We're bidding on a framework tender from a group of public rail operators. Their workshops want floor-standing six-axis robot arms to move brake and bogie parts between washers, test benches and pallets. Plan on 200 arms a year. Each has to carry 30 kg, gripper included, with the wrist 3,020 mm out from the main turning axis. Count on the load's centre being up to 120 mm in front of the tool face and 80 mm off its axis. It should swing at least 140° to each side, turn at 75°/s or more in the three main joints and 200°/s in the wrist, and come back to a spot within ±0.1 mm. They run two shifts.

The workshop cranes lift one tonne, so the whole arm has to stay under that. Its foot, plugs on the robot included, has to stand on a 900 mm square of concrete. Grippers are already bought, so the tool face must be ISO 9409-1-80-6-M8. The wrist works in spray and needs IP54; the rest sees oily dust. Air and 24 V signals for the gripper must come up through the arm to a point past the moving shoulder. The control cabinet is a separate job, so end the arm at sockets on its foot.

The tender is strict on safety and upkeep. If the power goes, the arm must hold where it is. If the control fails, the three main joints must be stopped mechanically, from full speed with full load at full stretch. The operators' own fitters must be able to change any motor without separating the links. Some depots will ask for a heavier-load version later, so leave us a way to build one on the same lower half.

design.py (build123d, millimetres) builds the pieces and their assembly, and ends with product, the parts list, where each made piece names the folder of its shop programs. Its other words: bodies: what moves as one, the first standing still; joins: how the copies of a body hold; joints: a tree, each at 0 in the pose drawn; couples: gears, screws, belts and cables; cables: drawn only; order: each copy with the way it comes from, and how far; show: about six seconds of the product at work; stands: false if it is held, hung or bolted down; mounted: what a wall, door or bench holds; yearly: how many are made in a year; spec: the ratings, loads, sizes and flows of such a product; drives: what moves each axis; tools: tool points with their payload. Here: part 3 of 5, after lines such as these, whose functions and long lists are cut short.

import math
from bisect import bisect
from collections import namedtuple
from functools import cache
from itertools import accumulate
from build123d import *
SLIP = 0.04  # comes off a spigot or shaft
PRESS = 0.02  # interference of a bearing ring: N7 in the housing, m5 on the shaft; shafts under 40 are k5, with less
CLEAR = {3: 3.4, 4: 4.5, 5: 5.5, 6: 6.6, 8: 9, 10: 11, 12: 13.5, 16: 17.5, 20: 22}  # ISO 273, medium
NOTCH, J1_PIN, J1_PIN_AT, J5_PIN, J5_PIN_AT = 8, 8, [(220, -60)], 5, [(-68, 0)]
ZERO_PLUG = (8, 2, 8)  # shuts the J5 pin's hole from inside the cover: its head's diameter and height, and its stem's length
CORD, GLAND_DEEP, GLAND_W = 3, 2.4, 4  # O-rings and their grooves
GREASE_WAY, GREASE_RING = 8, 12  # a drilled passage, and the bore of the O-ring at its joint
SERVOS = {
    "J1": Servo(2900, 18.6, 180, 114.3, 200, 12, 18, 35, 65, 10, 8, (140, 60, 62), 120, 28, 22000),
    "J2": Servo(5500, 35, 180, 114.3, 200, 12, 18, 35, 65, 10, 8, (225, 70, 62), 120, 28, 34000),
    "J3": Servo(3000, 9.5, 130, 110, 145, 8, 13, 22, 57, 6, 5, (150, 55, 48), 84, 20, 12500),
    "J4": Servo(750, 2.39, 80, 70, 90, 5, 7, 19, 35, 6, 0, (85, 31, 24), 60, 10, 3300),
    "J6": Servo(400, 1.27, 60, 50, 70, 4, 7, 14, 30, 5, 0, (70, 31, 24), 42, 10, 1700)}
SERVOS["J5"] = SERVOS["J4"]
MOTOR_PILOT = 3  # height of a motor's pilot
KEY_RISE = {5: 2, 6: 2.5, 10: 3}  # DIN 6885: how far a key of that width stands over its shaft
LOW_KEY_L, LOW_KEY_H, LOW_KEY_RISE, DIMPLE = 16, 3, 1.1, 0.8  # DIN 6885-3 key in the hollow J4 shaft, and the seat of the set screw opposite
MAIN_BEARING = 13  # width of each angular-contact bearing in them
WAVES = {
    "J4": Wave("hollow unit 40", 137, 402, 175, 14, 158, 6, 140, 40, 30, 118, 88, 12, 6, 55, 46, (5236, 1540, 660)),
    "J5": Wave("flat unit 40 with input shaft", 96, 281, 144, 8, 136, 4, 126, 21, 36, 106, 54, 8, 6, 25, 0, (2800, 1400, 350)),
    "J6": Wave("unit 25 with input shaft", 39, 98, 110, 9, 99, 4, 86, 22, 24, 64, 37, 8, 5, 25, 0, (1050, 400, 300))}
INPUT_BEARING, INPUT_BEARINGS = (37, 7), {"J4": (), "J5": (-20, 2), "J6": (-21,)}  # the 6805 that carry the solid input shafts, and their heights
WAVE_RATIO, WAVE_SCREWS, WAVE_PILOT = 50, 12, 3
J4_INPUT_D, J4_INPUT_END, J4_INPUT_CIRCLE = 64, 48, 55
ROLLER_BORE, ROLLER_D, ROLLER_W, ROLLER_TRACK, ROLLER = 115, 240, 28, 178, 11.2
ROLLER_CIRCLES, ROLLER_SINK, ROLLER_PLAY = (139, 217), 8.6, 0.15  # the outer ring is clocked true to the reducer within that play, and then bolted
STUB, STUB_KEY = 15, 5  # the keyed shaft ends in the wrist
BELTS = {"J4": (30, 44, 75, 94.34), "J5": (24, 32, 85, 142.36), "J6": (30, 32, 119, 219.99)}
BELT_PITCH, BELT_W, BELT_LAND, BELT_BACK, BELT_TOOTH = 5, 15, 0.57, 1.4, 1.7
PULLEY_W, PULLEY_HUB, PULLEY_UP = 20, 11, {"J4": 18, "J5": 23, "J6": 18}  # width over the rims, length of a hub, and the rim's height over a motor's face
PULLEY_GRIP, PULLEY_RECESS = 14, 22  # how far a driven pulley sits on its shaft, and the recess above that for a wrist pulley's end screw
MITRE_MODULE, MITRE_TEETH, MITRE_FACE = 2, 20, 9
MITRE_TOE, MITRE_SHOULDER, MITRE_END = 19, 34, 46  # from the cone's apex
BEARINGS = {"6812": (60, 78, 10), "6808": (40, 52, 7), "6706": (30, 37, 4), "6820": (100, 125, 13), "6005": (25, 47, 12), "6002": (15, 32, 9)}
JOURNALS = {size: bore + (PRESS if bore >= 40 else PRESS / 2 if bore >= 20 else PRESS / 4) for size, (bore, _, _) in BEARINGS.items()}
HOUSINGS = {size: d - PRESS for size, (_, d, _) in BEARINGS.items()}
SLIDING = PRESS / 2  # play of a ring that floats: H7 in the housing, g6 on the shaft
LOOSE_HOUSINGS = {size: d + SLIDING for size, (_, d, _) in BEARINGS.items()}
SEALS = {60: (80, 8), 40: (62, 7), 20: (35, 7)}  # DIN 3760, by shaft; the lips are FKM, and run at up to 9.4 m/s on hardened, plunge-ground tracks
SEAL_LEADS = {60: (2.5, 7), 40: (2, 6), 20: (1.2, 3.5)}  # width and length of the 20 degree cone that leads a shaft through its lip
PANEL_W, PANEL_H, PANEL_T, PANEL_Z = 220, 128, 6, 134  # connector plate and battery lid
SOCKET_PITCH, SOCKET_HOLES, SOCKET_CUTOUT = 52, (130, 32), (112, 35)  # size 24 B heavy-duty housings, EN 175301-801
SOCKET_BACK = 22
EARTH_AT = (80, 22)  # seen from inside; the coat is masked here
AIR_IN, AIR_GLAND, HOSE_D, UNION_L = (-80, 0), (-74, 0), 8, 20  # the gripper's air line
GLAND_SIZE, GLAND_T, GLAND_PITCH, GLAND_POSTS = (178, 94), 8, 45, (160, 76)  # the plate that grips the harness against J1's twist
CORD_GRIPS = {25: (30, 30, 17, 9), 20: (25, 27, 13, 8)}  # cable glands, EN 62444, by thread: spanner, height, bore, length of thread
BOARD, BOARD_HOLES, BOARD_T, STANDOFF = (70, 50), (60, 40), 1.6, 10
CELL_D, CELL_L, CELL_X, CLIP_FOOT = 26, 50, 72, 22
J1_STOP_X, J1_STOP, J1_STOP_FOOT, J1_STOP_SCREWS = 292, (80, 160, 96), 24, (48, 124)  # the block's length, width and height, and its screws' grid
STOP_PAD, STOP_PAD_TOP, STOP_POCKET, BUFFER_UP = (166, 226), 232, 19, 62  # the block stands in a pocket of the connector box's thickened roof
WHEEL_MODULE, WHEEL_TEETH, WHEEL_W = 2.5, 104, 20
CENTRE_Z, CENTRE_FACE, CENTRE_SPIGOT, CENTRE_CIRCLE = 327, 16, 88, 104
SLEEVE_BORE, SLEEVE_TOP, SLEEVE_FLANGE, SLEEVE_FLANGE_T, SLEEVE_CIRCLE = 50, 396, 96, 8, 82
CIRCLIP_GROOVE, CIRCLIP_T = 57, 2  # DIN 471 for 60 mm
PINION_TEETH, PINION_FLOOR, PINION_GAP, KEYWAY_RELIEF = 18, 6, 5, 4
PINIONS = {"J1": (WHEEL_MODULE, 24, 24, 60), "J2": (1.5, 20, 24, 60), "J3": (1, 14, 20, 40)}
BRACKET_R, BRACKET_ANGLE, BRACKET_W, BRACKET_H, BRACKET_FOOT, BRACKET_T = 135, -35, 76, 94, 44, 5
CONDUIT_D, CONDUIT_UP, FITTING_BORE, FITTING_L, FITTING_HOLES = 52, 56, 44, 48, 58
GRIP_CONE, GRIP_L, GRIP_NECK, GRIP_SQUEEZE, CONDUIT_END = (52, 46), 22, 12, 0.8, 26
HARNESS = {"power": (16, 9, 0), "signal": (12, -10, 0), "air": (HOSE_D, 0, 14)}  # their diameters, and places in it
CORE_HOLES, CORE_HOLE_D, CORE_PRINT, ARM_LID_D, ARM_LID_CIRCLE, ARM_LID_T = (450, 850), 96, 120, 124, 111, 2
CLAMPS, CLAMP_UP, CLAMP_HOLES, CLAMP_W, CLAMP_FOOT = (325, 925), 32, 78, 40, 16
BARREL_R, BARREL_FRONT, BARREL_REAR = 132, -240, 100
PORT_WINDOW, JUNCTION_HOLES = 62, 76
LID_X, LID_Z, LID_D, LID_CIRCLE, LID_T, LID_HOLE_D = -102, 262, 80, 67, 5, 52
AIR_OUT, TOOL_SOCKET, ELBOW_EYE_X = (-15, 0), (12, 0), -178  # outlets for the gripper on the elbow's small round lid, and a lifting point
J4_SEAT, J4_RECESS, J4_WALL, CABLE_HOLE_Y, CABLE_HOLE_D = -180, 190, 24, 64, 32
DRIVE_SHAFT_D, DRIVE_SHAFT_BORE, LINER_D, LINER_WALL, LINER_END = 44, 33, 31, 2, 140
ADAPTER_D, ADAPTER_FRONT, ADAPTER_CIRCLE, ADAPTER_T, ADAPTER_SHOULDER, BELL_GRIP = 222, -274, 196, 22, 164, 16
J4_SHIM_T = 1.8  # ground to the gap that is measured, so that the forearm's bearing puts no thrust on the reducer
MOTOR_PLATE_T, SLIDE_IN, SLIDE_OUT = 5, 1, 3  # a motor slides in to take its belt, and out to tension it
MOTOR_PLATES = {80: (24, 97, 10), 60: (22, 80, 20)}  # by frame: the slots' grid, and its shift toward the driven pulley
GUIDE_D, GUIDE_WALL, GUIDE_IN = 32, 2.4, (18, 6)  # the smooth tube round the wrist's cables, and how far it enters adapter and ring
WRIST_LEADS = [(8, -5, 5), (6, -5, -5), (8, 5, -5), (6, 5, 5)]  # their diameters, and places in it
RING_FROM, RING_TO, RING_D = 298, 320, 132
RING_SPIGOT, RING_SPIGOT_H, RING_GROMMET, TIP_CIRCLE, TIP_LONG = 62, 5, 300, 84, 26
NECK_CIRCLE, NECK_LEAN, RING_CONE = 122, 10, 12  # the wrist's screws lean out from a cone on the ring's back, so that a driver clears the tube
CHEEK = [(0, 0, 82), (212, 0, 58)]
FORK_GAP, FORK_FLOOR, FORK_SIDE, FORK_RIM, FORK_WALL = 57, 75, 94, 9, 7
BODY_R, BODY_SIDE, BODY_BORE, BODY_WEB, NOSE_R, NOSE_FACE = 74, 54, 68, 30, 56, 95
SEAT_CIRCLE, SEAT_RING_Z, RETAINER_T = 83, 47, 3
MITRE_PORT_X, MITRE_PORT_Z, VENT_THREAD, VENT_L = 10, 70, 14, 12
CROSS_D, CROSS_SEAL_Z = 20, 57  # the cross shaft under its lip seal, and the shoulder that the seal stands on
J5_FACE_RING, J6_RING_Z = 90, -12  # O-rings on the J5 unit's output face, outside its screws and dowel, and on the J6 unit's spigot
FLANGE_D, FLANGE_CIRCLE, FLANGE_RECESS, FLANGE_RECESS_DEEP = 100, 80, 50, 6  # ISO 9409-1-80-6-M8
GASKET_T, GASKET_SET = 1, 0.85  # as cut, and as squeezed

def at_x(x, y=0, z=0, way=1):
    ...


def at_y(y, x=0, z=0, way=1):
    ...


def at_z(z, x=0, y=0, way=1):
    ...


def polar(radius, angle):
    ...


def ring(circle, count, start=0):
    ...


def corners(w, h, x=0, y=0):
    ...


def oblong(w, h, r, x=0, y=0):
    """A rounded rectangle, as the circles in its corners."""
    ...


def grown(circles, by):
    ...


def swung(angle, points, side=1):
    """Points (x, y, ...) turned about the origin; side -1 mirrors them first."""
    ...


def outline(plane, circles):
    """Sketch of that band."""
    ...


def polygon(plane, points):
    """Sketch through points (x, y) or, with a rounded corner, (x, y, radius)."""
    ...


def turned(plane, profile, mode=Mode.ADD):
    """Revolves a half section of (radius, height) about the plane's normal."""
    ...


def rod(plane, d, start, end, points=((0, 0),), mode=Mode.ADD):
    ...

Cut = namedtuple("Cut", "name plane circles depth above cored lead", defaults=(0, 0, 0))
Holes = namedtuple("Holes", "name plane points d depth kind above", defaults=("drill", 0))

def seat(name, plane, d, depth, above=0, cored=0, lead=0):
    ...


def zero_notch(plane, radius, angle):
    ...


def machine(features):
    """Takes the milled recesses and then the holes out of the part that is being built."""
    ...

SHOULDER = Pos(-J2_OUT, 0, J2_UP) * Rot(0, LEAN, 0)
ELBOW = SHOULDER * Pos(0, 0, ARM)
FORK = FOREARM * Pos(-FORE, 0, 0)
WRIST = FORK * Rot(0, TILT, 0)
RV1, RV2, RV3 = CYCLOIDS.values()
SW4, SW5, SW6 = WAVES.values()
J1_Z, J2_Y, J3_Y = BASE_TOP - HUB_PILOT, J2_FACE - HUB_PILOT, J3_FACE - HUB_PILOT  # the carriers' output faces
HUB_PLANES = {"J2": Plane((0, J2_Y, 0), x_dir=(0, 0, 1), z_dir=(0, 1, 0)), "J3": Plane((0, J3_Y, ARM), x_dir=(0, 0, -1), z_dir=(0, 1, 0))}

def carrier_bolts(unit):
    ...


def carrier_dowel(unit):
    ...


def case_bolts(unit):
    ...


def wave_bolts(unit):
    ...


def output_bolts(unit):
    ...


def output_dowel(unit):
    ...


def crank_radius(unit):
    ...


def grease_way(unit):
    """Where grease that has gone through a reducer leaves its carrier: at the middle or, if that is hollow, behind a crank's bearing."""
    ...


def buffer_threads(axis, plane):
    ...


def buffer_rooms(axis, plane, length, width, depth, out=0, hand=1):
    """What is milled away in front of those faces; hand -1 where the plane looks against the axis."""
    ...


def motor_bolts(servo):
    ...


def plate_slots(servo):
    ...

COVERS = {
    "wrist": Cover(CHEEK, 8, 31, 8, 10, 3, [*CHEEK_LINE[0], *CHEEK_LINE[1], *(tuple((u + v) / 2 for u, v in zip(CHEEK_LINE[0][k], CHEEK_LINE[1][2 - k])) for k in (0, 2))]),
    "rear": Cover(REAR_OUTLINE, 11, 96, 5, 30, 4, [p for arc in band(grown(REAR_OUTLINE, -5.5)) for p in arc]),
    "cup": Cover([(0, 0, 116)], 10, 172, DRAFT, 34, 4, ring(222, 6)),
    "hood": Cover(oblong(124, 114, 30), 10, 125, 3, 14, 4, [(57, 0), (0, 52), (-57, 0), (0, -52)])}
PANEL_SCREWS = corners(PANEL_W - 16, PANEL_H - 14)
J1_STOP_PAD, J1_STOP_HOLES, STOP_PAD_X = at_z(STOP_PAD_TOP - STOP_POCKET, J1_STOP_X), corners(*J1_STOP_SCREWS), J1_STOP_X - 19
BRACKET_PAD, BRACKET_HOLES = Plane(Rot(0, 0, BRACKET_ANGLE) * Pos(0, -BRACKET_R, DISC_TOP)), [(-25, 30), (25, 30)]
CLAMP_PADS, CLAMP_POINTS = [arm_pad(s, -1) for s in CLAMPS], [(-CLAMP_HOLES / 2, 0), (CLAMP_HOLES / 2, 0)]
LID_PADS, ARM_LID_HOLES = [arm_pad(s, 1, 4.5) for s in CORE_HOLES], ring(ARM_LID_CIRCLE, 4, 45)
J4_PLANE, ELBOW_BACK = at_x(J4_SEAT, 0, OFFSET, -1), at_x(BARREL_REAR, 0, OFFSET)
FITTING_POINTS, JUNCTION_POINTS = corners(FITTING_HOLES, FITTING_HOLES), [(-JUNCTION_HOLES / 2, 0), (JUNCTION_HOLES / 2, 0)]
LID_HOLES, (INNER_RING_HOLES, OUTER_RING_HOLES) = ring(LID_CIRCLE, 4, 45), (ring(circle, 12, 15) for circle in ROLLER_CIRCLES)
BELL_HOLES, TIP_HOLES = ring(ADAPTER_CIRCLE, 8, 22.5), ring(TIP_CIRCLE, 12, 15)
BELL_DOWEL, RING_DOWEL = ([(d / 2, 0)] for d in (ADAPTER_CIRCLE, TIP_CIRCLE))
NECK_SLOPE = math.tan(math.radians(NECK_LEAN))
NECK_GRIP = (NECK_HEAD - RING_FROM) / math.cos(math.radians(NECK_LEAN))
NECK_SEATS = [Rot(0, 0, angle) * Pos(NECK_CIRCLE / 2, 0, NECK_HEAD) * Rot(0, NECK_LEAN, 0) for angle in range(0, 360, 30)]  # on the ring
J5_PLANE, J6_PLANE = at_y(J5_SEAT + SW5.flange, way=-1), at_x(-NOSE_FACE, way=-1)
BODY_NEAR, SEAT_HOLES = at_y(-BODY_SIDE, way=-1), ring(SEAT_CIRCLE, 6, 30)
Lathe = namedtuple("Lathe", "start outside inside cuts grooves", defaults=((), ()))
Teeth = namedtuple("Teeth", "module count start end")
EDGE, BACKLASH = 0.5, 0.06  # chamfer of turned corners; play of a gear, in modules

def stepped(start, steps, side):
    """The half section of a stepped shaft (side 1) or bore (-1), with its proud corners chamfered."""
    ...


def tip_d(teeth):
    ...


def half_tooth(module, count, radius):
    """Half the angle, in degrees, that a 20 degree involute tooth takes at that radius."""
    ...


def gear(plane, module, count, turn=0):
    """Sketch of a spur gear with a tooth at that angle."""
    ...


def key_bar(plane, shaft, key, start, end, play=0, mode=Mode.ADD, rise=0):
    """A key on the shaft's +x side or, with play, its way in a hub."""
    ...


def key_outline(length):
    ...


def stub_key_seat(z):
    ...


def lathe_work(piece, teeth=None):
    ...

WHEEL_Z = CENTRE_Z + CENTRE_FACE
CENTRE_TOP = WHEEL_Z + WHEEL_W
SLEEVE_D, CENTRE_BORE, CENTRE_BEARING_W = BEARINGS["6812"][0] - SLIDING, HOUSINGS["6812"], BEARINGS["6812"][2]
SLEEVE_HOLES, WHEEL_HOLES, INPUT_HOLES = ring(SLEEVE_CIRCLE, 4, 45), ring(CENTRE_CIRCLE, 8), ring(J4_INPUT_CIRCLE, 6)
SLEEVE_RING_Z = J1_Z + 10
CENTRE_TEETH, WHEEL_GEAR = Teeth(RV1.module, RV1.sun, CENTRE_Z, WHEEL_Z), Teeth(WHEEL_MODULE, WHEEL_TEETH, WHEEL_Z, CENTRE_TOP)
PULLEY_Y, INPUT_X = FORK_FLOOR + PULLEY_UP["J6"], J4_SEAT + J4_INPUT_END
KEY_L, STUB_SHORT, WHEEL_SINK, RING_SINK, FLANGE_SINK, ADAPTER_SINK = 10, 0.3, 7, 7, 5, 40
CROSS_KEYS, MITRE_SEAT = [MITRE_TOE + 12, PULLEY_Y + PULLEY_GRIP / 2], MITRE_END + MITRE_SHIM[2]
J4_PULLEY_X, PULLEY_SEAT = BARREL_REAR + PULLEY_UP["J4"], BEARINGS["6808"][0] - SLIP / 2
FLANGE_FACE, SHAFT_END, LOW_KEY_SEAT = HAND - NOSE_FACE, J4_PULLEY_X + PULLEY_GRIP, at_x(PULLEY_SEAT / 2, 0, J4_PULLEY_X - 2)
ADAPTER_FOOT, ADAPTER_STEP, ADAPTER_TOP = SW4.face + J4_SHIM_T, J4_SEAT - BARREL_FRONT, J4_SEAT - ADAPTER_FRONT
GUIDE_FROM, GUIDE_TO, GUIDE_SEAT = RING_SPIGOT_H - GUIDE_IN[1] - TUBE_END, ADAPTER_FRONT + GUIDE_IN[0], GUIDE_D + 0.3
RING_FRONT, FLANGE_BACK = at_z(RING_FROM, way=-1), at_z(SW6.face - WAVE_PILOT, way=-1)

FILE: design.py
CABLE_SLEEVE = Lathe(J1_Z - SLEEVE_FLANGE_T, [(SLEEVE_FLANGE, J1_Z), (RV1.bore - SLIP, CENTRE_Z), (SLEEVE_D, SLEEVE_TOP)], [(SLEEVE_BORE, SLEEVE_TOP)],
                     [Holes("flange screws", at_z(J1_Z - SLEEVE_FLANGE_T, way=-1), SLEEVE_HOLES, CLEAR[6], SLEEVE_FLANGE_T)],
                     [(CIRCLIP_GROOVE, CENTRE_TOP, CENTRE_TOP + CIRCLIP_T + 0.15), (RV1.bore - 2 * GLAND_DEEP, SLEEVE_RING_Z - GLAND_W / 2, SLEEVE_RING_Z + GLAND_W / 2)])
CENTRE_GEAR = Lathe(CENTRE_Z, [(tip_d(CENTRE_TEETH), WHEEL_Z), (CENTRE_SPIGOT - SLIP, CENTRE_TOP)],
                    [(CENTRE_BORE, CENTRE_Z + CENTRE_BEARING_W), (73, CENTRE_TOP - CENTRE_BEARING_W), (CENTRE_BORE, CENTRE_TOP)],
                    [Holes("wheel threads", at_z(CENTRE_Z, way=-1), WHEEL_HOLES, 6, CENTRE_FACE, "tap through")])
CENTRE_WHEEL = Lathe(WHEEL_Z, [(tip_d(WHEEL_GEAR), CENTRE_TOP)], [(CENTRE_SPIGOT, CENTRE_TOP)],
                     [Holes("counterbores", at_z(CENTRE_TOP), WHEEL_HOLES, 11, WHEEL_SINK, "spot"), Holes("screws", at_z(CENTRE_TOP), WHEEL_HOLES, CLEAR[6], WHEEL_W)])
DRIVE_SHAFT = Lathe(INPUT_X - WAVE_PILOT, [(J4_INPUT_D + 6, INPUT_X + 6), (DRIVE_SHAFT_D, BARREL_REAR - BEARINGS["6808"][2]), (JOURNALS["6808"], BARREL_REAR), (PULLEY_SEAT, SHAFT_END)],
                    [(J4_INPUT_D, INPUT_X), (DRIVE_SHAFT_BORE, SHAFT_END - BEARINGS["6706"][2]), (HOUSINGS["6706"], SHAFT_END)],
                    [Holes("flange screws", at_z(INPUT_X, way=-1), INPUT_HOLES, CLEAR[4], 6),
                     Cut("key seat", LOW_KEY_SEAT, key_outline(LOW_KEY_L), LOW_KEY_H - LOW_KEY_RISE, 0.5),
                     Holes("set screw dimple", at_x(-PULLEY_SEAT / 2, 0, J4_PULLEY_X - PULLEY_HUB / 2, -1), [(0, 0)], CLEAR[5], DIMPLE, "spot", 0.5)])
CABLE_LINER = Lathe(GUIDE_TO, [(LINER_D, SHAFT_END - 10), (BEARINGS["6706"][0] - SLIP / 2, LINER_END)], [(LINER_D - 2 * LINER_WALL, LINER_END)])
FOREARM_ADAPTER = Lathe(ADAPTER_FOOT, [(ROLLER_BORE - SLIP, ADAPTER_STEP), (ADAPTER_SHOULDER, ADAPTER_TOP - ADAPTER_T), (ADAPTER_D - 0.15, ADAPTER_TOP)],
                        [(LINER_D + 0.1, ADAPTER_TOP - GUIDE_IN[0] - 2 * EDGE), (GUIDE_SEAT, ADAPTER_TOP)],
                        [Holes("counterbores", at_z(ADAPTER_TOP), output_bolts(SW4), 11, ADAPTER_SINK, "spot"),
                         Holes("output screws", at_z(ADAPTER_TOP), output_bolts(SW4), CLEAR[SW4.bolt], ADAPTER_TOP - ADAPTER_FOOT),
                         Holes("bearing screws", at_z(ADAPTER_TOP), INNER_RING_HOLES, CLEAR[8], ADAPTER_TOP - ADAPTER_STEP),
                         Holes("bell threads", at_z(ADAPTER_TOP), BELL_HOLES, 8, ADAPTER_T, "tap through"),
                         Holes("bell dowel", at_z(ADAPTER_TOP), BELL_DOWEL, 5, 6, "ream"),
                         Holes("output dowel", at_z(ADAPTER_FOOT, way=-1), output_dowel(SW4), 5, 6, "ream")])
WRIST_RING = Lathe(RING_FROM - RING_SPIGOT_H, [(RING_SPIGOT - 2 * SLIP, RING_FROM), (RING_D, RING_TO, RING_CONE, RING_CONE * NECK_SLOPE), (RING_SPIGOT - 2 * SLIP, RING_TO + RING_SPIGOT_H)],
                   [(RING_SPIGOT - 12, RING_GROMMET), (GUIDE_SEAT, RING_TO + RING_SPIGOT_H)],
                   [Holes("counterbores", RING_FRONT, TIP_HOLES, 11, RING_SINK, "spot"), Holes("forearm screws", RING_FRONT, TIP_HOLES, CLEAR[6], RING_TO - RING_FROM),
                    Holes("neck dowel", RING_FRONT, RING_DOWEL, 5, 6, "ream"), Holes("forearm dowel", at_z(RING_TO), RING_DOWEL, 5, 6, "ream")])
RING_JIG = [Holes("neck screw", Plane(at), [(0, 0)], CLEAR[5], NECK_GRIP + 1, above=1) for at in NECK_SEATS]
BEARING_SEAT = Lathe(MITRE_SHOULDER, [(BODY_BORE - SLIP, BODY_SIDE), (BEARINGS["6820"][0] + 6, FORK_FLOOR - BEARINGS["6820"][2]), (JOURNALS["6820"], FORK_FLOOR)],
                     [(LOOSE_HOUSINGS["6005"], MITRE_END + 2), (SEALS[CROSS_D][0], CROSS_SEAL_Z, EDGE, -3 * EDGE), (28, FORK_FLOOR - BEARINGS["6002"][2]), (LOOSE_HOUSINGS["6002"], FORK_FLOOR)],
                     [Holes("screws", at_z(FORK_FLOOR), SEAT_HOLES, CLEAR[5], FORK_FLOOR - BODY_SIDE)],
                     [(BODY_BORE - 2 * GLAND_DEEP, SEAT_RING_Z - GLAND_W / 2, SEAT_RING_Z + GLAND_W / 2)])
CROSS_SHAFT = Lathe(MITRE_TOE + STUB_SHORT, [(STUB, MITRE_SEAT), (CROSS_D, FORK_FLOOR - BEARINGS["6002"][2], *SEAL_LEADS[CROSS_D]), (JOURNALS["6002"], FORK_FLOOR),
                                             (STUB - SLIP / 2, PULLEY_Y + PULLEY_GRIP - STUB_SHORT)], [],
                    [Holes("gear screw", at_z(MITRE_TOE + STUB_SHORT, way=-1), [(0, 0)], 6, 12, "tap"),
                     Holes("pulley screw", at_z(PULLEY_Y + PULLEY_GRIP - STUB_SHORT), [(0, 0)], 6, 12, "tap"),
                     *(stub_key_seat(z) for z in CROSS_KEYS)])
TOOL_FLANGE = Lathe(SW6.face - WAVE_PILOT, [(FLANGE_D, FLANGE_FACE)], [(SW6.out, SW6.face), (20, FLANGE_FACE - FLANGE_RECESS_DEEP), (FLANGE_RECESS, FLANGE_FACE)],
                    [Holes("counterbores", at_z(FLANGE_FACE - FLANGE_RECESS_DEEP), output_bolts(SW6), 9.5, FLANGE_SINK, "spot"),
                     Holes("output screws", at_z(FLANGE_FACE - FLANGE_RECESS_DEEP), output_bolts(SW6), CLEAR[SW6.bolt], 10),
                     Holes("tool threads", at_z(FLANGE_FACE), ring(FLANGE_CIRCLE, 6), 8, 19, "tap through"),
                     Holes("tool dowel", at_z(FLANGE_FACE), [(0, -FLANGE_CIRCLE / 2)], 8, 10, "ream"),
                     Holes("output dowel", FLANGE_BACK.offset(-WAVE_PILOT), output_dowel(SW6), 5, 6, "ream"), zero_notch(FLANGE_BACK, FLANGE_D / 2, -90)])


def pinion_work(axis):
    """Blank and teeth of an input pinion; z = 0 is its motor's face."""
    (module, face, neck, hub), servo = PINIONS[axis], SERVOS[axis]
    shoulder, (lead, long) = -servo.reach - PINION_FLOOR, SEAL_LEADS[hub]
    teeth = Teeth(module, PINION_TEETH, shoulder - neck - face, shoulder - neck)
    cuts = [seat("motor shaft socket", at_z(-PINION_GAP), servo.shaft, servo.reach - PINION_GAP, lead=EDGE),
            Holes("end screw", at_z(teeth.start, way=-1), [(0, 0)], CLEAR[servo.end_screw], face + neck + PINION_FLOOR)]
    return Lathe(teeth.start, [(tip_d(teeth), shoulder), (hub, -PINION_GAP, lead, -long)], [], cuts, [(math.floor(module * (PINION_TEETH - 2.6)), teeth.end, shoulder)]), teeth


def keyway_relief(servo):
    """The groove in a pinion's socket that the slotting tool runs out into."""
    return seat("keyway relief", at_z(-1.5 * servo.shaft), servo.shaft + 2 * KEY_RISE[servo.key] + 2, KEYWAY_RELIEF)


def pinion(axis):
    servo = SERVOS[axis]
    with BuildPart() as part:
        lathe_work(*pinion_work(axis))
        machine([keyway_relief(servo)])
        key_bar(Plane.XY, servo.shaft, servo.key, -1.5 * servo.shaft, 0, 0.03, Mode.SUBTRACT)
    return part.part


def make_j1_pinion():
    return pinion("J1")


def make_j2_pinion():
    return pinion("J2")


def make_j3_pinion():
    return pinion("J3")


def make_cable_sleeve():
    with BuildPart() as sleeve:
        lathe_work(CABLE_SLEEVE)
    return sleeve.part


def make_centre_gear():
    with BuildPart() as hub:
        lathe_work(CENTRE_GEAR, CENTRE_TEETH)
    return hub.part


def make_centre_wheel():
    with BuildPart() as wheel:
        lathe_work(CENTRE_WHEEL, WHEEL_GEAR)
    return wheel.part


def make_drive_shaft():
    with BuildPart() as shaft:
        lathe_work(DRIVE_SHAFT)
    return shaft.part


def make_forearm_adapter():
    with BuildPart() as disc:
        lathe_work(FOREARM_ADAPTER)
    return disc.part


def make_wrist_ring():
    with BuildPart() as collar:
        lathe_work(WRIST_RING)
        machine(RING_JIG)
    return collar.part


def make_bearing_seat():
    with BuildPart() as cartridge:
        lathe_work(BEARING_SEAT)
    return cartridge.part


def make_cross_shaft():
    with BuildPart() as shaft:
        lathe_work(CROSS_SHAFT)
    return shaft.part


def make_tool_flange():
    with BuildPart() as flange:
        lathe_work(TOOL_FLANGE)
    return flange.part


def make_cable_liner():
    """Turns with the forearm and keeps the wrist's cables off the spinning J4 input; its free end slides into a bearing in the drive shaft."""
    with BuildPart() as liner:
        lathe_work(CABLE_LINER)
    return liner.part


def tube(bore, d, length):
    with BuildPart() as part:
        rod(Plane.XY, d, 0, length)
        rod(Plane.XY, bore, 0, length, mode=Mode.SUBTRACT)
    return part.part


def make_cable_guide():
    """Carries the wrist's cables through the raw bore of the forearm."""
    return tube(GUIDE_D - 2 * GUIDE_WALL, GUIDE_D, GUIDE_TO - GUIDE_FROM)


# ================================================================ the J1 stop, from bar: a wedge for two buffers, on a foot that stands in the base's pocket
STOP_SINK = 13

STOP_BLOCK_CUTS = [Holes("counterbores", at_z(J1_STOP_FOOT), J1_STOP_HOLES, 20, STOP_SINK, "spot"), Holes("screws", at_z(J1_STOP_FOOT), J1_STOP_HOLES, CLEAR[12], J1_STOP_FOOT),
                   *buffer_rooms("J1", at_z(J1_STOP[2], -J1_STOP_X), 128, 88, J1_STOP[2] - J1_STOP_FOOT, 14)]
J1_STOP_PLANE = at_z(BUFFER_UP, -J1_STOP_X)
STOP_BLOCK_JIG = buffer_threads("J1", J1_STOP_PLANE)


def make_stop_block():
    with BuildPart() as block:
        extrude(polygon(Plane.XY, corners(*J1_STOP[:2])), amount=J1_STOP[2])
        machine(STOP_BLOCK_CUTS + STOP_BLOCK_JIG)
    return block.part


# ================================================================ laser-cut pieces
Blank = namedtuple("Blank", "thickness circles openings taps", defaults=((),))  # taps: (size, points)


def rounds(d, points):
    return [[(x, y, d / 2)] for x, y in points]


def motor_plate(servo):
    w, h, shift = MOTOR_PLATES[servo.frame]
    rim = [(*p, servo.screw + 1) for p in motor_bolts(servo)] + [(*p, 6) for p in corners(w + SLIDE_IN + SLIDE_OUT, h, shift + (SLIDE_OUT - SLIDE_IN) / 2)]
    slots = [[(x + end, y, CLEAR[4] / 2) for end in (-SLIDE_IN, SLIDE_OUT)] for x, y in plate_slots(servo)]
    rim = [c for c in rim if c[0] < 0 or abs(c[1]) == h / 2 or c[0] > shift + w / 2]
    return Blank(MOTOR_PLATE_T, sorted(rim, key=lambda c: math.atan2(c[1], c[0])), slots + rounds(servo.pilot + 0.5, [(0, 0)]), [(servo.screw, motor_bolts(servo))])


SOCKETS = [(0, SOCKET_PITCH / 2), (0, -SOCKET_PITCH / 2)]  # power, signals
POSTS, GLANDS = corners(*GLAND_POSTS), {thread: [(k * GLAND_PITCH, -up) for k in (1, 0, -1)] for thread, (_, up) in zip(CORD_GRIPS, SOCKETS)}
GLANDS[20].append(AIR_GLAND)
SOCKET_SCREWS = [p for at in SOCKETS for p in corners(*SOCKET_HOLES, *at)]
CLIP_SCREWS = [(s * (CELL_X - CLIP_FOOT), 0) for s in (1, -1)]
CONNECTOR_PLATE = Blank(PANEL_T, oblong(PANEL_W, PANEL_H, 8), rounds(CLEAR[5], PANEL_SCREWS) + rounds(CLEAR[6], POSTS) + [oblong(*SOCKET_CUTOUT, 2, *at) for at in SOCKETS],
                        [(4, SOCKET_SCREWS), (5, [(EARTH_AT[0], -EARTH_AT[1])]), (14, [AIR_IN])])
GLAND_PLATE = Blank(GLAND_T, oblong(*GLAND_SIZE, 9), rounds(CLEAR[6], POSTS), GLANDS.items())
BATTERY_LID = Blank(PANEL_T, oblong(PANEL_W, PANEL_H, 8), rounds(CLEAR[5], PANEL_SCREWS), [(3, corners(*BOARD_HOLES)), (4, CLIP_SCREWS)])
ARM_LID = Blank(ARM_LID_T, [(0, 0, ARM_LID_D / 2)], rounds(CLEAR[4], ARM_LID_HOLES))
CORE_LID = Blank(LID_T, [(0, 0, LID_D / 2)], rounds(CLEAR[4], LID_HOLES), [(14, [AIR_OUT]), (20, [TOOL_SOCKET])])
RETAINER = Blank(RETAINER_T, [(0, 0, BEARING_SEAT.outside[1][0] / 2)], rounds(CLEAR[5], SEAT_HOLES) + rounds(BEARING_SEAT.inside[-2][0], [(0, 0)]))
J4_SHIM = Blank(J4_SHIM_T, [(0, 0, ROLLER_BORE / 2 - EDGE)], rounds(CLEAR[SW4.bolt], output_bolts(SW4)) + rounds(CLEAR[5], output_dowel(SW4)) + rounds(SW4.bore, [(0, 0)]))
GASKET = Blank(GASKET_T, CHEEK, rounds(CLEAR[3], COVERS["wrist"].points) + [grown(CHEEK, -FORK_RIM)])


def flat_piece(blank):
    with BuildPart() as part:
        with BuildSketch():
            add(outline(Plane.XY, blank.circles))
            for opening in blank.openings:
                add(outline(Plane.XY, opening), mode=Mode.SUBTRACT)
        extrude(amount=blank.thickness)
        for size, points in blank.taps:
            with Locations(*points):
                Hole(size / 2)
    return part.part


def make_connector_plate():
    return flat_piece(CONNECTOR_PLATE)


def make_gland_plate():
    return flat_piece(GLAND_PLATE)


def make_battery_lid():
    return flat_piece(BATTERY_LID)


def make_arm_lid():
    return flat_piece(ARM_LID)


def make_j4_shim():
    return flat_piece(J4_SHIM)


def make_core_lid():
    return flat_piece(CORE_LID)


def make_bearing_retainer():
    return flat_piece(RETAINER)


def make_wrist_gasket():
    return flat_piece(GASKET)


def make_large_motor_plate():
    return flat_piece(motor_plate(SERVOS["J4"]))


def make_small_motor_plate():
    return flat_piece(motor_plate(SERVOS["J6"]))


BRACKET_FACE = at_y(0, 0, CONDUIT_UP, -1)


def make_conduit_bracket():
    t = BRACKET_T
    with BuildPart() as bracket:
        extrude(polygon(Plane.YZ, [(0, 0, 2 * t), (BRACKET_FOOT, 0), (BRACKET_FOOT, t), (t, t, t), (t, BRACKET_H), (0, BRACKET_H)]), amount=BRACKET_W / 2, both=True)
        rod(Plane.XY, CLEAR[6], 0, t, BRACKET_HOLES, Mode.SUBTRACT)
        rod(BRACKET_FACE, FITTING_BORE, -t, 0, mode=Mode.SUBTRACT)
        rod(BRACKET_FACE, 5, -t, 0, FITTING_POINTS, Mode.SUBTRACT)
    return bracket.part


def make_battery_board():
    with BuildPart() as board:
        with BuildSketch():
            Rectangle(*BOARD)
            with Locations(*corners(*BOARD_HOLES)):
                Circle(1.6, mode=Mode.SUBTRACT)
        extrude(amount=BOARD_T)
    return board.part


# ================================================================ bought: servo motors; the face lies on z = 0 and the shaft points down
RUN = 0.1  # running play inside bought units


def rotor_pack(servo):
    return 0.5 * servo.frame, servo.flange + 6, servo.lengths[0] - 8


def plug_ends(servo):
    """Where the power-and-brake cable and the encoder cable leave, toward -y."""
    low, length = sum(servo.lengths[:2]), servo.lengths[2]
    return [(servo.cap / 2 + servo.plug / 2, -servo.plug, low + f * length) for f in (0.25, 0.75)]


def motor_section(plane, servo):
    """The frame, with a channel for the screws at each corner."""
    with BuildSketch(plane) as sketch:
        Rectangle(servo.frame, servo.frame)
        notch = servo.frame - servo.circle * math.sqrt(0.5) + 2 * servo.screw
        with Locations(*corners(servo.frame, servo.frame)):
            RectangleRounded(notch, notch, servo.screw, mode=Mode.SUBTRACT)
    return sketch.sketch


@cache
def stator(servo):
    pack, low, high = rotor_pack(servo)
    with BuildPart() as part:
        extrude(outline(Plane.XY, oblong(servo.frame, servo.frame, 0.1 * servo.frame)), amount=servo.flange)
        extrude(motor_section(Plane.XY, servo), amount=servo.lengths[0])
        turned(Plane.XY, [(0, 0), (0, -MOTOR_PILOT), *stepped(-MOTOR_PILOT, [(servo.pilot - SLIP, 1)], 1)[:3]])
        rod(Plane.XY, CLEAR[servo.screw], 0, servo.flange, motor_bolts(servo), Mode.SUBTRACT)
        rod(Plane.XY, servo.shaft + RUN, -MOTOR_PILOT, servo.lengths[0], mode=Mode.SUBTRACT)
        rod(Plane.XY, pack + 1, low - RUN, high + RUN, mode=Mode.SUBTRACT)
    return part.part


@cache
def rotor(servo):
    with BuildPart() as part:
        rod(Plane.XY, servo.shaft - SLIP / 2, -servo.reach, sum(servo.lengths[:2]) + 6)
        chamfer(part.edges().filter_by(GeomType.CIRCLE), EDGE)
        rod(Plane.XY, *rotor_pack(servo))
        key_bar(Plane.XY, servo.shaft, servo.key, 2 - min(servo.reach, 1.5 * servo.shaft), -PINION_GAP - 2)
        if servo.end_screw:
            rod(at_z(-servo.reach), servo.end_screw, 0, 2.5 * servo.end_screw, mode=Mode.SUBTRACT)
    return part.part


@cache
def brake(servo):
    with BuildPart() as part:
        extrude(motor_section(at_z(servo.lengths[0]), servo), amount=servo.lengths[1])
        chamfer(part.faces().filter_by(Axis.Z).edges(), 0.01 * servo.frame)
        Hole(servo.shaft / 2 + 0.5, sum(servo.lengths))
    return part.part


@cache
def encoder(servo):
    low, high = sum(servo.lengths[:2]), sum(servo.lengths)
    with BuildPart() as part:
        turned(Plane.XY, [(servo.shaft / 2 + 0.5, low), (servo.cap / 2, low), (servo.cap / 2, high, 0.06 * servo.cap), (0, high), (0, low + 8), (servo.shaft / 2 + 0.5, low + 8)])
        for x, y, z in plug_ends(servo):  # keyed angle plugs
            rod(at_x(0, 0, z), 0.7 * servo.plug, servo.cap / 2 - 4, x)
            rod(at_y(0, x, z), 0.95 * servo.plug, y, servo.plug / 2)
    return part.part


# ================================================================ bought: cycloidal reducers; the carrier's face lies on z = 0 and the input looks up
def main_races(unit):
    return unit.carrier - 16, unit.pin_circle + unit.pin + 2


def case_ring_z(unit):
    return unit.flange[1] + 6


def reducer_case(unit):
    (low, high), (first, last) = unit.case, unit.discs
    with BuildPart() as case:
        rod(Plane.XY, unit.body - SLIP, low, high)
        rod(Plane.XY, unit.od, *unit.flange)
        chamfer([e for e in case.edges().filter_by(GeomType.CIRCLE) if e.radius > unit.body / 2 or e.center().Z > high - 1], 1)
        turned(at_z(case_ring_z(unit)), corners(2 * GLAND_DEEP, GLAND_W, unit.body / 2), Mode.SUBTRACT)
        for span in ((low, first), (last, high)):
            rod(Plane.XY, main_races(unit)[1], *span, mode=Mode.SUBTRACT)
        with BuildSketch(at_z(first)):  # the ring of needle pins
            Circle(unit.pin_circle / 2)
            with PolarLocations(unit.pin_circle / 2, unit.pins):
                Circle(unit.pin / 2, mode=Mode.SUBTRACT)
        extrude(amount=last - first, mode=Mode.SUBTRACT)
        rod(Plane.XY, CLEAR[unit.screw], *unit.flange, case_bolts(unit), Mode.SUBTRACT)
        if unit.flange[1] - unit.grip > unit.flange[0]:
            rod(Plane.XY, 1.5 * unit.screw + 1, low, unit.flange[1] - unit.grip, case_bolts(unit), Mode.SUBTRACT)
    return case.part


def reducer_carrier(unit):
    (first, last), race = unit.discs, main_races(unit)[0] - RUN
    with BuildPart() as carrier:
        rod(Plane.XY, unit.carrier - SLIP, 0, first - MAIN_BEARING - RUN)
        chamfer(carrier.faces().sort_by(Axis.Z)[0].edges(), 1)
        rod(Plane.XY, race, 1, first)
        rod(Plane.XY, unit.post, first, last, ring(0.65 * unit.pin_circle, 3, 60))
        rod(Plane.XY, race, last, unit.height)
        rod(Plane.XY, unit.carrier - SLIP, last + MAIN_BEARING + RUN, unit.height)
        rod(Plane.XY, 0.7 * unit.cam + RUN, first - 12 - RUN, unit.height, ring(2 * crank_radius(unit), 3), Mode.SUBTRACT)
        rod(Plane.XY, unit.bolt, 0, 2 * unit.bolt, carrier_bolts(unit), Mode.SUBTRACT)
        rod(Plane.XY, 10, 0, 14, carrier_dowel(unit), Mode.SUBTRACT)
        rod(Plane.XY, GREASE_WAY, 0, unit.height, grease_way(unit), Mode.SUBTRACT)
        if unit.bore:
            rod(Plane.XY, unit.bore, 0, unit.height, mode=Mode.SUBTRACT)
            rod(Plane.XY, 6, 0, 12, SLEEVE_HOLES, Mode.SUBTRACT)
        else:
            rod(Plane.XY, 30, unit.height - 14, unit.height, mode=Mode.SUBTRACT)
    return carrier.part


def reducer_crank(unit):
    """A crankshaft with two opposed eccentrics and its spur gear."""
    (first, last), top = unit.discs, max(unit.height, unit.case[1]) + 2
    middle = (first + last) / 2
    with BuildPart() as crank:
        rod(Plane.XY, 0.7 * unit.cam, first - 12, top)
        rod(Plane.XY, unit.cam, first + RUN, middle - RUN, [(unit.throw, 0)])
        rod(Plane.XY, unit.cam, middle + RUN, last - RUN, [(-unit.throw, 0)])
        extrude(gear(at_z(top), unit.module, unit.planet, 180 / unit.planet), amount=unit.face, dir=(0, 0, 1))
    return crank.part


def reducer_disc(unit, side):
    """A cycloidal disc, one lobe short of the pins; side 1 is thrown toward +x, -1 the other way."""
    (first, last), n, r, e = unit.discs, unit.pins, unit.pin_circle / 2, unit.throw
    points = []
    for k in range(4 * (n - 1)):
        t = 2 * math.pi * (k // 4 + (-0.2, 0, 0.2, 0.5)[k % 4]) / (n - 1)
        path = Vector(r * math.cos(t) - e * math.cos(n * t), r * math.sin(t) - e * math.sin(n * t))
        normal = Vector(r * math.cos(t) - e * n * math.cos(n * t), r * math.sin(t) - e * n * math.sin(n * t)).normalized()
        points.append((path - normal * (unit.pin / 2 + 2 * RUN)) * side)
    with BuildPart() as disc:
        with BuildSketch(at_z((first if side > 0 else (first + last) / 2) + RUN, side * e)):
            add(Face(Wire([Edge.make_three_point_arc(points[k], points[k + 1], points[(k + 2) % len(points)]) for k in range(0, len(points), 2)])))
            Circle((unit.bore or 20) / 2 + e + 2, mode=Mode.SUBTRACT)
            with PolarLocations(crank_radius(unit), 3):
                Circle((unit.cam + RUN) / 2, mode=Mode.SUBTRACT)
            with PolarLocations(0.65 * r, 3, 60):
                Circle(unit.post / 2 + e + 1, mode=Mode.SUBTRACT)
        extrude(amount=(last - first) / 2 - 2 * RUN, dir=(0, 0, 1))
    return disc.part


def main_bearing(unit):
    return tube(*main_races(unit), MAIN_BEARING)


def output_seal(unit):
    return lip_seal(unit.carrier - 0.9, main_races(unit)[1], unit.discs[0] - MAIN_BEARING - unit.case[0])


# ================================================================ bought: strain-wave units; the flange's back lies on z = 0 and the output looks up
STUBS = {"J5": (FORK_FLOOR + PULLEY_UP["J5"] - J5_PLANE.origin.Y, PULLEY_GRIP), "J6": (NOSE_FACE - MITRE_SEAT, MITRE_SEAT - MITRE_TOE)}  # the input's shoulder, and its hub's length


def input_bearing_seats(axis):
    for z in INPUT_BEARINGS[axis]:
        rod(at_z(z), INPUT_BEARING[0] + RUN, -RUN, INPUT_BEARING[1] + RUN, mode=Mode.SUBTRACT)


def wave_housing(axis):
    unit = WAVES[axis]
    with BuildPart() as case:
        rod(Plane.XY, unit.body - SLIP, -unit.depth, unit.face - WAVE_PILOT - 1)
        chamfer(case.edges().filter_by(GeomType.CIRCLE), 0.8)
        rod(Plane.XY, unit.od, 0, unit.flange)
        rod(Plane.XY, CLEAR[unit.screw], 0, unit.flange, wave_bolts(unit), Mode.SUBTRACT)
        rod(Plane.XY, unit.out + RUN, 2, unit.face, mode=Mode.SUBTRACT)
        rod(Plane.XY, unit.out + 8 + RUN, 2, 12, mode=Mode.SUBTRACT)  # track of the crossed rollers
        rod(Plane.XY, 0.7 * unit.body + 1, -9, -1, mode=Mode.SUBTRACT)  # the flexspline round the wave generator
        if axis == "J6":
            turned(at_z(J6_RING_Z), corners(2 * GLAND_DEEP, GLAND_W, unit.body / 2), Mode.SUBTRACT)
        input_bearing_seats(axis)
        Hole((unit.shaft + RUN) / 2)
    return case.part


def wave_output(axis):
    unit = WAVES[axis]
    with BuildPart() as disc:
        rod(Plane.XY, unit.out - SLIP, 2 + RUN, unit.face)
        chamfer(disc.faces().sort_by(Axis.Z)[-1].edges(), EDGE)
        rod(Plane.XY, unit.out + 8, 2 + RUN, 12 - RUN)
        rod(at_z(unit.face), unit.bolt, -2.3 * unit.bolt, 0, output_bolts(unit), Mode.SUBTRACT)
        rod(at_z(unit.face), 5, -7, 0, output_dowel(unit), Mode.SUBTRACT)
        if axis == "J5":
            turned(at_z(unit.face), corners(GLAND_W, 2 * GLAND_DEEP, (J5_FACE_RING + CORD) / 2), Mode.SUBTRACT)
        input_bearing_seats(axis)
        if unit.bore:
            Hole(unit.bore / 2)
    return disc.part


def wave_input(axis):
    unit = WAVES[axis]
    with BuildPart() as shaft:
        rod(Plane.XY, 0.7 * unit.body, -9 + RUN, -1 - RUN)
        if unit.bore:
            rod(Plane.XY, unit.shaft, -J4_INPUT_END, 1.5)
            rod(Plane.XY, J4_INPUT_D - SLIP, -J4_INPUT_END, -unit.depth - 0.4)
            rod(at_z(-J4_INPUT_END), 4, 0, 7, INPUT_HOLES, Mode.SUBTRACT)
            Hole(unit.bore / 2)
        else:
            shoulder, hub = STUBS[axis]
            end = at_z(STUB_SHORT - shoulder - hub)
            rod(Plane.XY, unit.shaft, -shoulder, max(INPUT_BEARINGS[axis][-1] + INPUT_BEARING[1], 1.5))
            rod(end, STUB, 0, hub)
            if axis == "J5":
                key_bar(end, STUB, STUB_KEY, 2, 2 + KEY_L)
            else:
                machine([stub_key_seat(CROSS_KEYS[0] - NOSE_FACE)])
            rod(end, 6, 0, 13, mode=Mode.SUBTRACT)
    return shaft.part


# ================================================================ bought: belts, pulleys and gears
def pitch_r(teeth):
    return teeth * BELT_PITCH / (2 * math.pi)


def belt_slant(axis):
    small, large, _, centres = BELTS[axis]
    return math.asin((pitch_r(large) - pitch_r(small)) / centres)


def pulley_turns(axis):
    """The angles at which the two pulleys have a groove; the belt has a tooth where it leaves the motor's."""
    _, large, _, centres = BELTS[axis]
    top = math.pi / 2 + belt_slant(axis)
    return math.degrees(top), math.degrees(top + centres * math.cos(belt_slant(axis)) / pitch_r(large))


def belt(axis):
    small, large, count, centres = BELTS[axis]
    r1, r2, slant = pitch_r(small), pitch_r(large), belt_slant(axis)
    top, run, wrap = 90 + math.degrees(slant), centres * math.cos(slant), r2 * (math.pi + 2 * slant)

    def land(s):
        if s < run:
            return Vector(polar(r1 - BELT_LAND, top)) + Vector(polar(s, top - 90))
        if s < run + wrap:
            return Vector(centres, 0) + Vector(polar(r2 - BELT_LAND, top - math.degrees((s - run) / r2)))
        if s < 2 * run + wrap:
            return Vector(centres, 0) + Vector(polar(r2 - BELT_LAND, -top)) + Vector(polar(s - run - wrap, -top - 90))
        return Vector(polar(r1 - BELT_LAND, -top - math.degrees((s - 2 * run - wrap) / r1)))

    line = [(0, 0, r1), (centres, 0, r2)]
    with BuildPart() as part:
        with BuildSketch(at_z(PULLEY_UP[axis] + (PULLEY_W - BELT_W) / 2)):
            add(outline(Plane.XY, grown(line, BELT_BACK)))
            add(outline(Plane.XY, grown(line, -BELT_LAND)), mode=Mode.SUBTRACT)
            with Locations(*[land(k * BELT_PITCH) for k in range(count)]):
                Circle(BELT_TOOTH)
        extrude(amount=BELT_W)
    return part.part


@cache
def pulley(teeth, bore, key, hub_d=0, hub=0, rims=1, rise=0):
    """From z = 0 up; a hub hangs below, with a set screw on its -x side. A driven pulley has no outer rim, so that the belt slides on."""
    r, rim = pitch_r(teeth) - BELT_LAND, 1.5
    with BuildPart() as part:
        with BuildSketch():
            Circle(r)
            with PolarLocations(r, teeth):
                Circle(BELT_TOOTH + 0.2, mode=Mode.SUBTRACT)
        extrude(amount=PULLEY_W)
        for z in (0, PULLEY_W - rim)[:rims]:
            rod(Plane.XY, 2 * r + 5, z, z + rim)
        if hub:
            rod(Plane.XY, hub_d, -PULLEY_HUB, 0)
            rod(Plane.XY, bore + 3.5, -hub, 0)
            rod(at_x(0, 0, -PULLEY_HUB / 2, -1), 5, 0, hub_d, mode=Mode.SUBTRACT)
        else:
            rod(Plane.XY, PULLEY_RECESS, PULLEY_GRIP, PULLEY_W, mode=Mode.SUBTRACT)
        Hole((bore + SLIP / 2) / 2)
        key_bar(Plane.XY, bore, key, -hub, PULLEY_W, 0.03, Mode.SUBTRACT, rise)
    return part.part


def motor_pulley(axis):
    servo = SERVOS[axis]
    return pulley(BELTS[axis][0], servo.shaft, servo.key, 32, PULLEY_HUB, 2)


@cache
def mitre_gear():
    """The cone's apex is the origin, and the hub looks up."""
    m, cone = MITRE_MODULE, MITRE_MODULE * MITRE_TEETH / math.sqrt(2)
    toe, spur = 1 - MITRE_FACE / cone, MITRE_TEETH * math.sqrt(2)
    heel = Plane((0, 0, cone * math.sqrt(2)), x_dir=(1, 0, -1), z_dir=(1, 0, 1))
    flank = [polar(cone + h * m, 0.96 * half_tooth(m, spur, cone + h * m)) for h in (-1.6, -0.6, 0, 0.5, 1)]
    back = [heel.from_local_coords((x, s * y, 0)) for s in (1, -1) for x, y in flank[::s]]
    tooth = Solid.make_loft([Wire.make_polygon([p * f for p in back]) for f in (0.99, toe)], ruled=True)
    root = heel.from_local_coords((cone - 1.25 * m, 0, 0))
    with BuildPart() as part:
        turned(Plane.XY, [(0, MITRE_TOE), (10, MITRE_TOE), (10, root.Z * toe - 0.5), (root.X * toe - 0.5, root.Z * toe - 0.5), (root.X, root.Z), (15, root.Z + 4),
                          (15, MITRE_SHOULDER), (JOURNALS["6005"] / 2, MITRE_SHOULDER), (JOURNALS["6005"] / 2, MITRE_END), (0, MITRE_END)])
        with PolarLocations(0, MITRE_TEETH):
            add(tooth)
        rod(Plane.XY, STUB + SLIP / 2, 0, MITRE_END, mode=Mode.SUBTRACT)
        key_bar(Plane.XY, STUB, STUB_KEY, MITRE_TOE, MITRE_END, 0.03, Mode.SUBTRACT)
    return part.part


# ================================================================ bought: bearings, seals, fasteners and fittings
@cache
def inner_ring(size):
    bore, d, width = BEARINGS[size]
    with BuildPart() as part:
        add(tube(bore, bore + 0.32 * (d - bore), width))
        turned(at_z(width / 2), corners(0.3 * (d - bore), 0.4 * width, (d + bore) / 4 - 0.05 * (d - bore)))  # the row of balls
    return part.part


@cache
def outer_ring(size):
    bore, d, width = BEARINGS[size]
    with BuildPart() as part:
        add(tube(bore + 0.32 * (d - bore) + RUN, d, width))
        turned(at_z(width / 2), corners(0.3 * (d - bore) + RUN, 0.4 * width + RUN, (d + bore) / 4 - 0.05 * (d - bore)), Mode.SUBTRACT)
    return part.part


def roller_track(r):
    h = ROLLER * math.sqrt(0.5)
    return [(r, ROLLER_W), (r, ROLLER_W / 2 + h), (r + h, ROLLER_W / 2), (r, ROLLER_W / 2 - h), (r, 0)]


def roller_inner_ring():
    with BuildPart() as part:
        turned(Plane.XY, stepped(0, [(ROLLER_BORE, ROLLER_W)], -1) + roller_track((ROLLER_TRACK - RUN) / 2))
        rod(Plane.XY, 8, 0, ROLLER_W, INNER_RING_HOLES, Mode.SUBTRACT)
    return part.part


def roller_outer_ring():
    with BuildPart() as part:
        turned(Plane.XY, stepped(0, [(ROLLER_D, ROLLER_W)], 1) + roller_track((ROLLER_TRACK + RUN) / 2))
        with Locations(*[(x, y, ROLLER_W) for x, y in OUTER_RING_HOLES]):
            CounterBoreHole(CLEAR[8] / 2, 7, ROLLER_SINK)
    return part.part


@cache
def lip_seal(shaft, d, width):
    with BuildPart() as part:
        turned(Plane.XY, [(shaft / 2, 1), (shaft / 2 + 2, 1), (shaft / 2 + 2, width - 2), (d / 2 - 2, width - 2), (d / 2 - 2, 0), (d / 2, 0), (d / 2, width), (shaft / 2, width)])
    return part.part


def o_ring_bore(seat_d):
    return round(seat_d - 2 * GLAND_DEEP, 1)


def o_ring(bore):
    with BuildPart() as part:
        Torus((bore + CORD) / 2, CORD / 2)
    return part.part


def hex_socket(plane, across, depth):
    with BuildSketch(plane) as hexagon:
        RegularPolygon(across / 2, 6, major_radius=False)
    extrude(hexagon.sketch, amount=-depth, mode=Mode.SUBTRACT)


HEADS = {"ISO4762": {3: (5.5, 3, 2.5), 4: (7, 4, 3), 5: (8.5, 5, 4), 6: (10, 6, 5), 8: (13, 8, 6), 10: (16, 10, 8), 12: (18, 12, 10), 16: (24, 16, 14)},
         "ISO7380": {3: (5.7, 1.65, 2), 4: (7.6, 2.2, 2.5), 6: (10.5, 3.3, 4)}, "DIN908": {14: (19, 3, 6), 30: (36, 4, 17)}}  # across, high, key


@cache
def screw(standard, d, length):
    with BuildPart() as part:
        if standard == "ISO4026":
            rod(Plane.XY, d, -length, 0)
            hex_socket(Plane.XY, d / 2, d / 2)
        else:
            head, high, key = HEADS[standard][d]
            crown = [(head / 2, 0.2 * high), (0.3 * head, high)] if standard == "ISO7380" else [(head / 2, 0.9 * high), (0.44 * head, high)]
            turned(Plane.XY, [(0, -length), (d / 2 - 0.4, -length), (d / 2, 0.4 - length), (d / 2, 0), (head / 2, 0), *crown, (0, high)])
            hex_socket(at_z(high), key, 0.55 * high)
    return part.part


@cache
def dowel(d, length, land):
    """A diamond pin: a p6 shank below z = 0, and beyond a neck a g6 head that bears only on two lands at +y and -y, and gives along x."""
    shank, head, end = (d + PRESS) / 2, (d - SLIDING) / 2, length / 2
    with BuildPart() as part:
        turned(Plane.XY, [(0, -end), (shank - EDGE, -end), (shank, EDGE - end), (shank, 0), (head - EDGE, 0), (head - EDGE, EDGE), (head, EDGE), (head, end - EDGE), (head - EDGE, end), (0, end)])
        ridge, (x, y) = 0.35 * d, (land / 2, math.sqrt(head ** 2 - land ** 2 / 4))
        relief = [(ridge, 0), (2 * x - ridge, -2 * y), (d, -2 * y), (d, 2 * y), (2 * x - ridge, 2 * y)]
        for angle in (0, 180):
            extrude(polygon(Plane.XY, swung(angle, relief)), amount=end, mode=Mode.SUBTRACT)
    return part.part


def circlip():
    r = CIRCLIP_GROOVE / 2
    ears = [polar(r + 4.2, angle) for angle in (-10, 10)]
    with BuildPart() as part:
        rod(Plane.XY, 2 * r + 8, 0, CIRCLIP_T)
        rod(Plane.XY, 8, 0.2, CIRCLIP_T, ears)
        rod(Plane.XY, 2 * r, 0, CIRCLIP_T, mode=Mode.SUBTRACT)
        rod(Plane.XY, 2.5, 0, CIRCLIP_T, ears, Mode.SUBTRACT)
        extrude(polygon(Plane.XY, corners(r, 4, r)), amount=CIRCLIP_T, mode=Mode.SUBTRACT)
    return part.part


def shaft_key(length, height):
    with BuildPart() as part:
        extrude(outline(Plane.XY, key_outline(length)), amount=height)
    return part.part


def buffer(stop):
    with BuildPart() as part:
        turned(Plane.XY, [(0, -stop.stud_l), (stop.stud / 2, -stop.stud_l), (stop.stud / 2, 0), (stop.d / 2, 0), (stop.d / 2, stop.height, 4), (0, stop.height)])
    return part.part


def bulkhead(thread, spanner, nose, bore):
    """An air union or a round socket that is screwed into a plate."""
    with BuildPart() as part:
        with BuildSketch():
            RegularPolygon(spanner / 2, 6, major_radius=False, rotation=30)
        extrude(amount=4)
        rod(Plane.XY, nose, 0, 12)
        rod(Plane.XY, thread, -UNION_L, 0)
        Hole(bore / 2)
    return part.part


def vent_plug():
    with BuildPart() as part:
        with BuildSketch():
            RegularPolygon(8.5, 6, major_radius=False)
        extrude(amount=7)
        turned(Plane.XY, [(0, -VENT_L), (VENT_THREAD / 2, -VENT_L), (VENT_THREAD / 2, 9, 1), (0, 9)])
        rod(Plane.XY, 4, -VENT_L, 5, mode=Mode.SUBTRACT)
        rod(at_y(0, 0, 3.5), 2, -10, 10, mode=Mode.SUBTRACT)
    return part.part


def heavy_socket():
    """Bulkhead housing with its insert and two locking levers."""
    with BuildPart() as part:
        extrude(outline(Plane.XY, oblong(SOCKET_HOLES[0] + 10, 43, 4)), amount=4)
        extrude(outline(Plane.XY, oblong(120, 43, 5)), amount=28)
        extrude(outline(Plane.XY, oblong(SOCKET_CUTOUT[0] - 4, SOCKET_CUTOUT[1] - 1, 2)), amount=-SOCKET_BACK)
        extrude(outline(at_z(28), oblong(*SOCKET_CUTOUT, 3)), amount=-8, mode=Mode.SUBTRACT)
        rod(at_z(20), 4, -10, 0, [(8 * i - 44, 12 * j - 6) for i in range(12) for j in range(2)], Mode.SUBTRACT)
        for s in (1, -1):
            for y in (21.5, -23.5):
                extrude(outline(Plane.XZ.offset(y), [(s * 36, 14, 7), (s * 54, 42, 4)]), amount=2)
            rod(at_y(0, s * 54, 42), 6, -22, 22)
        rod(Plane.XY, CLEAR[4], 0, 4, corners(*SOCKET_HOLES), Mode.SUBTRACT)
    return part.part


def grip_cone(squeeze=0):
    mouth, throat = (d / 2 + squeeze for d in GRIP_CONE)
    return [(0, 0), (mouth, 0), (throat, GRIP_L), (0, GRIP_L)]


def conduit_fitting():
    with BuildPart() as part:
        extrude(outline(Plane.XY, oblong(FITTING_HOLES + 14, FITTING_HOLES + 14, 7)), amount=5)
        turned(Plane.XY, [(0, 0), (CONDUIT_D / 2 + 7, 0), (CONDUIT_D / 2 + 7, FITTING_L, 3), (0, FITTING_L)])
        rod(Plane.XY, FITTING_BORE, 0, FITTING_L, mode=Mode.SUBTRACT)
        turned(Plane.XY, grip_cone(), Mode.SUBTRACT)
        rod(Plane.XY, CONDUIT_D + 0.5, CONDUIT_END, FITTING_L, mode=Mode.SUBTRACT)
        rod(Plane.XY, CLEAR[5], 0, 5, FITTING_POINTS, Mode.SUBTRACT)
    return part.part


def harness_grip():
    with BuildPart() as part:
        turned(Plane.XY, grip_cone(GRIP_SQUEEZE))
        turned(Plane.XY, [(0, -GRIP_NECK), (FITTING_BORE / 2 - 0.2, -GRIP_NECK, 2), (FITTING_BORE / 2 - 0.2, 0), (0, 0)])
        for d, x, y in HARNESS.values():
            rod(Plane.XY, d, -GRIP_NECK, GRIP_L, [(x, y)], Mode.SUBTRACT)
    return part.part


def conduit_clamp():
    with BuildPart() as part:
        extrude(outline(Plane.XY, oblong(CLAMP_HOLES + 16, CLAMP_W, 6)), amount=CLAMP_FOOT)
        extrude(polygon(Plane.XZ, [(-32, 0), (32, 0), (32, CLAMP_UP + 33, 30), (-32, CLAMP_UP + 33, 30)]), amount=CLAMP_W / 2, both=True)
        rod(at_y(0, 0, CLAMP_UP), CONDUIT_D + 1, -CLAMP_W, CLAMP_W, mode=Mode.SUBTRACT)
        rod(Plane.XY, CLEAR[6], 0, CLAMP_FOOT, CLAMP_POINTS, Mode.SUBTRACT)
    return part.part


def harness_plugs():
    with BuildPart() as part:
        extrude(outline(Plane.XY, oblong(JUNCTION_HOLES + 10, PORT_WINDOW + 4, 8)), amount=3)
        for x, y in corners(31, 31):
            extrude(outline(Plane.XY, oblong(28, 28, 3, x, y)), amount=85)
        rod(Plane.XY, CLEAR[4], 0, 3, JUNCTION_POINTS, Mode.SUBTRACT)
    return part.part


def cell():
    with BuildPart() as part:
        rod(at_y(0, 0, CELL_D / 2 + 1), CELL_D, -CELL_L / 2, CELL_L / 2)
        fillet(part.edges().filter_by(GeomType.CIRCLE), 1.5)
    return part.part


def p_clip(d, foot, size):
    with BuildPart() as part:
        rod(at_y(0, 0, d / 2 + 1), d + 1.8, -7, 7)
        extrude(polygon(Plane.XY, corners(foot + 8, 14, -foot / 2 - 2)), amount=2)
        rod(at_y(0, 0, d / 2 + 1), d, -7, 7, mode=Mode.SUBTRACT)
        rod(Plane.XY, CLEAR[size], 0, 2, [(-foot, 0)], Mode.SUBTRACT)
    return part.part


def cable_gland(thread):
    spanner, height, bore, stud = CORD_GRIPS[thread]
    with BuildPart() as part:
        turned(Plane.XY, [(0, -stud), (thread / 2, -stud), (thread / 2, 0), (0.47 * spanner, 0), (0.47 * spanner, height, 4), (0, height)])
        with BuildSketch(Plane.XY, at_z(0.35 * height)):  # body and dome nut
            RegularPolygon(spanner / 2, 6, major_radius=False)
        extrude(amount=0.25 * height)
        Hole(bore / 2)
    return part.part


def end_grommet(bore, d):
    """Pushed over a tube's mouth."""
    inner, outer = bore / 2, d / 2 - 0.4
    with BuildPart() as part:
        turned(Plane.XY, [(inner, 0), (outer, 0), (outer, -6), (outer + 3, -6), (outer + 3, 4, 1), (inner, 4, 3)])
    return part.part


def bore_grommet(hole, wall):
    inner, outer = hole / 2 - wall, hole / 2 + 0.15 * wall
    with BuildPart() as part:
        turned(Plane.XY, [(inner, -18), (outer, -18), (outer, 0), (outer + 3, 0), (outer + 3, 3), (inner, 3, 2)])
    return part.part


def lead_grommet():
    """Grips each of the wrist's leads; its slits close in the hole."""
    outer = CABLE_HOLE_D / 2 + 0.8
    with BuildPart() as part:
        turned(Plane.XY, [(0, -18), (outer, -18, 1.5), (outer, 0), (outer + 3, 0), (outer + 3, 3), (0, 3)])
        for d, y, z in WRIST_LEADS:
            rod(Plane.XY, d, -18, 3, [(-y, z)], Mode.SUBTRACT)
    return part.part


def zero_plug():
    (head, height, length), stem = ZERO_PLUG, J5_PIN / 2 + 0.2
    with BuildPart() as part:
        turned(Plane.XY, [(0, -length), (stem, -length, 1), (stem, 0), (head / 2, 0), (head / 2, height), (0, height)])
    return part.part


def board_plug():
    with BuildPart() as part:
        extrude(polygon(Plane.XY, corners(7.4, 5.8)), amount=10)
    return part.part


def earth_lug():
    with BuildPart() as part:
        extrude(outline(Plane.XY, [(0, 0, 5), (0, -16, 3)]), amount=1)
        rod(at_y(0, 0, 3), 5.6, -22, -12)
        Hole(2.65)
    return part.part


def standoff(size, spanner, length, thread, stud=0):
    """With a stud below, or tapped at both ends."""
    with BuildPart() as part:
        with BuildSketch():
            RegularPolygon(spanner / 2, 6, major_radius=False)
        extrude(amount=length)
        rod(at_z(length), size, -thread, 0, mode=Mode.SUBTRACT)
        if stud:
            rod(Plane.XY, size, -stud, 0)
        else:
            rod(Plane.XY, size, 0, thread, mode=Mode.SUBTRACT)
    return part.part


# ================================================================ where the copies stand
def on(frame, plane, points=((0, 0),), lift=0):
    return [frame * plane.location * Pos(x, y, lift) for x, y in points]


def spot(place, x=0, y=0, z=0):
    return (place * Pos(x, y, z)).position


def way(place, x=0, y=0, z=1):
    return spot(place, x, y, z) - spot(place)


FLIP = Rot(180, 0, 0)

REDUCERS = {"J1": Pos(0, 0, J1_Z), "J2": SHOULDER * HUB_PLANES["J2"].location, "J3": SHOULDER * HUB_PLANES["J3"].location,
            "J4": ELBOW * J4_PLANE.location, "J5": FORK * J5_PLANE.location, "J6": WRIST * J6_PLANE.location}
OUTPUTS = {"J4": REDUCERS["J4"], "J5": WRIST * J5_PLANE.location, "J6": REDUCERS["J6"]}
CASE_ON, CARRIER_ON = {"J1": "turret", "J2": "turret", "J3": "elbow"}, {"J1": "base", "J2": "upper arm", "J3": "upper arm"}
MOTOR_ON = {**CASE_ON, "J4": "elbow", "J5": "forearm", "J6": "forearm"}
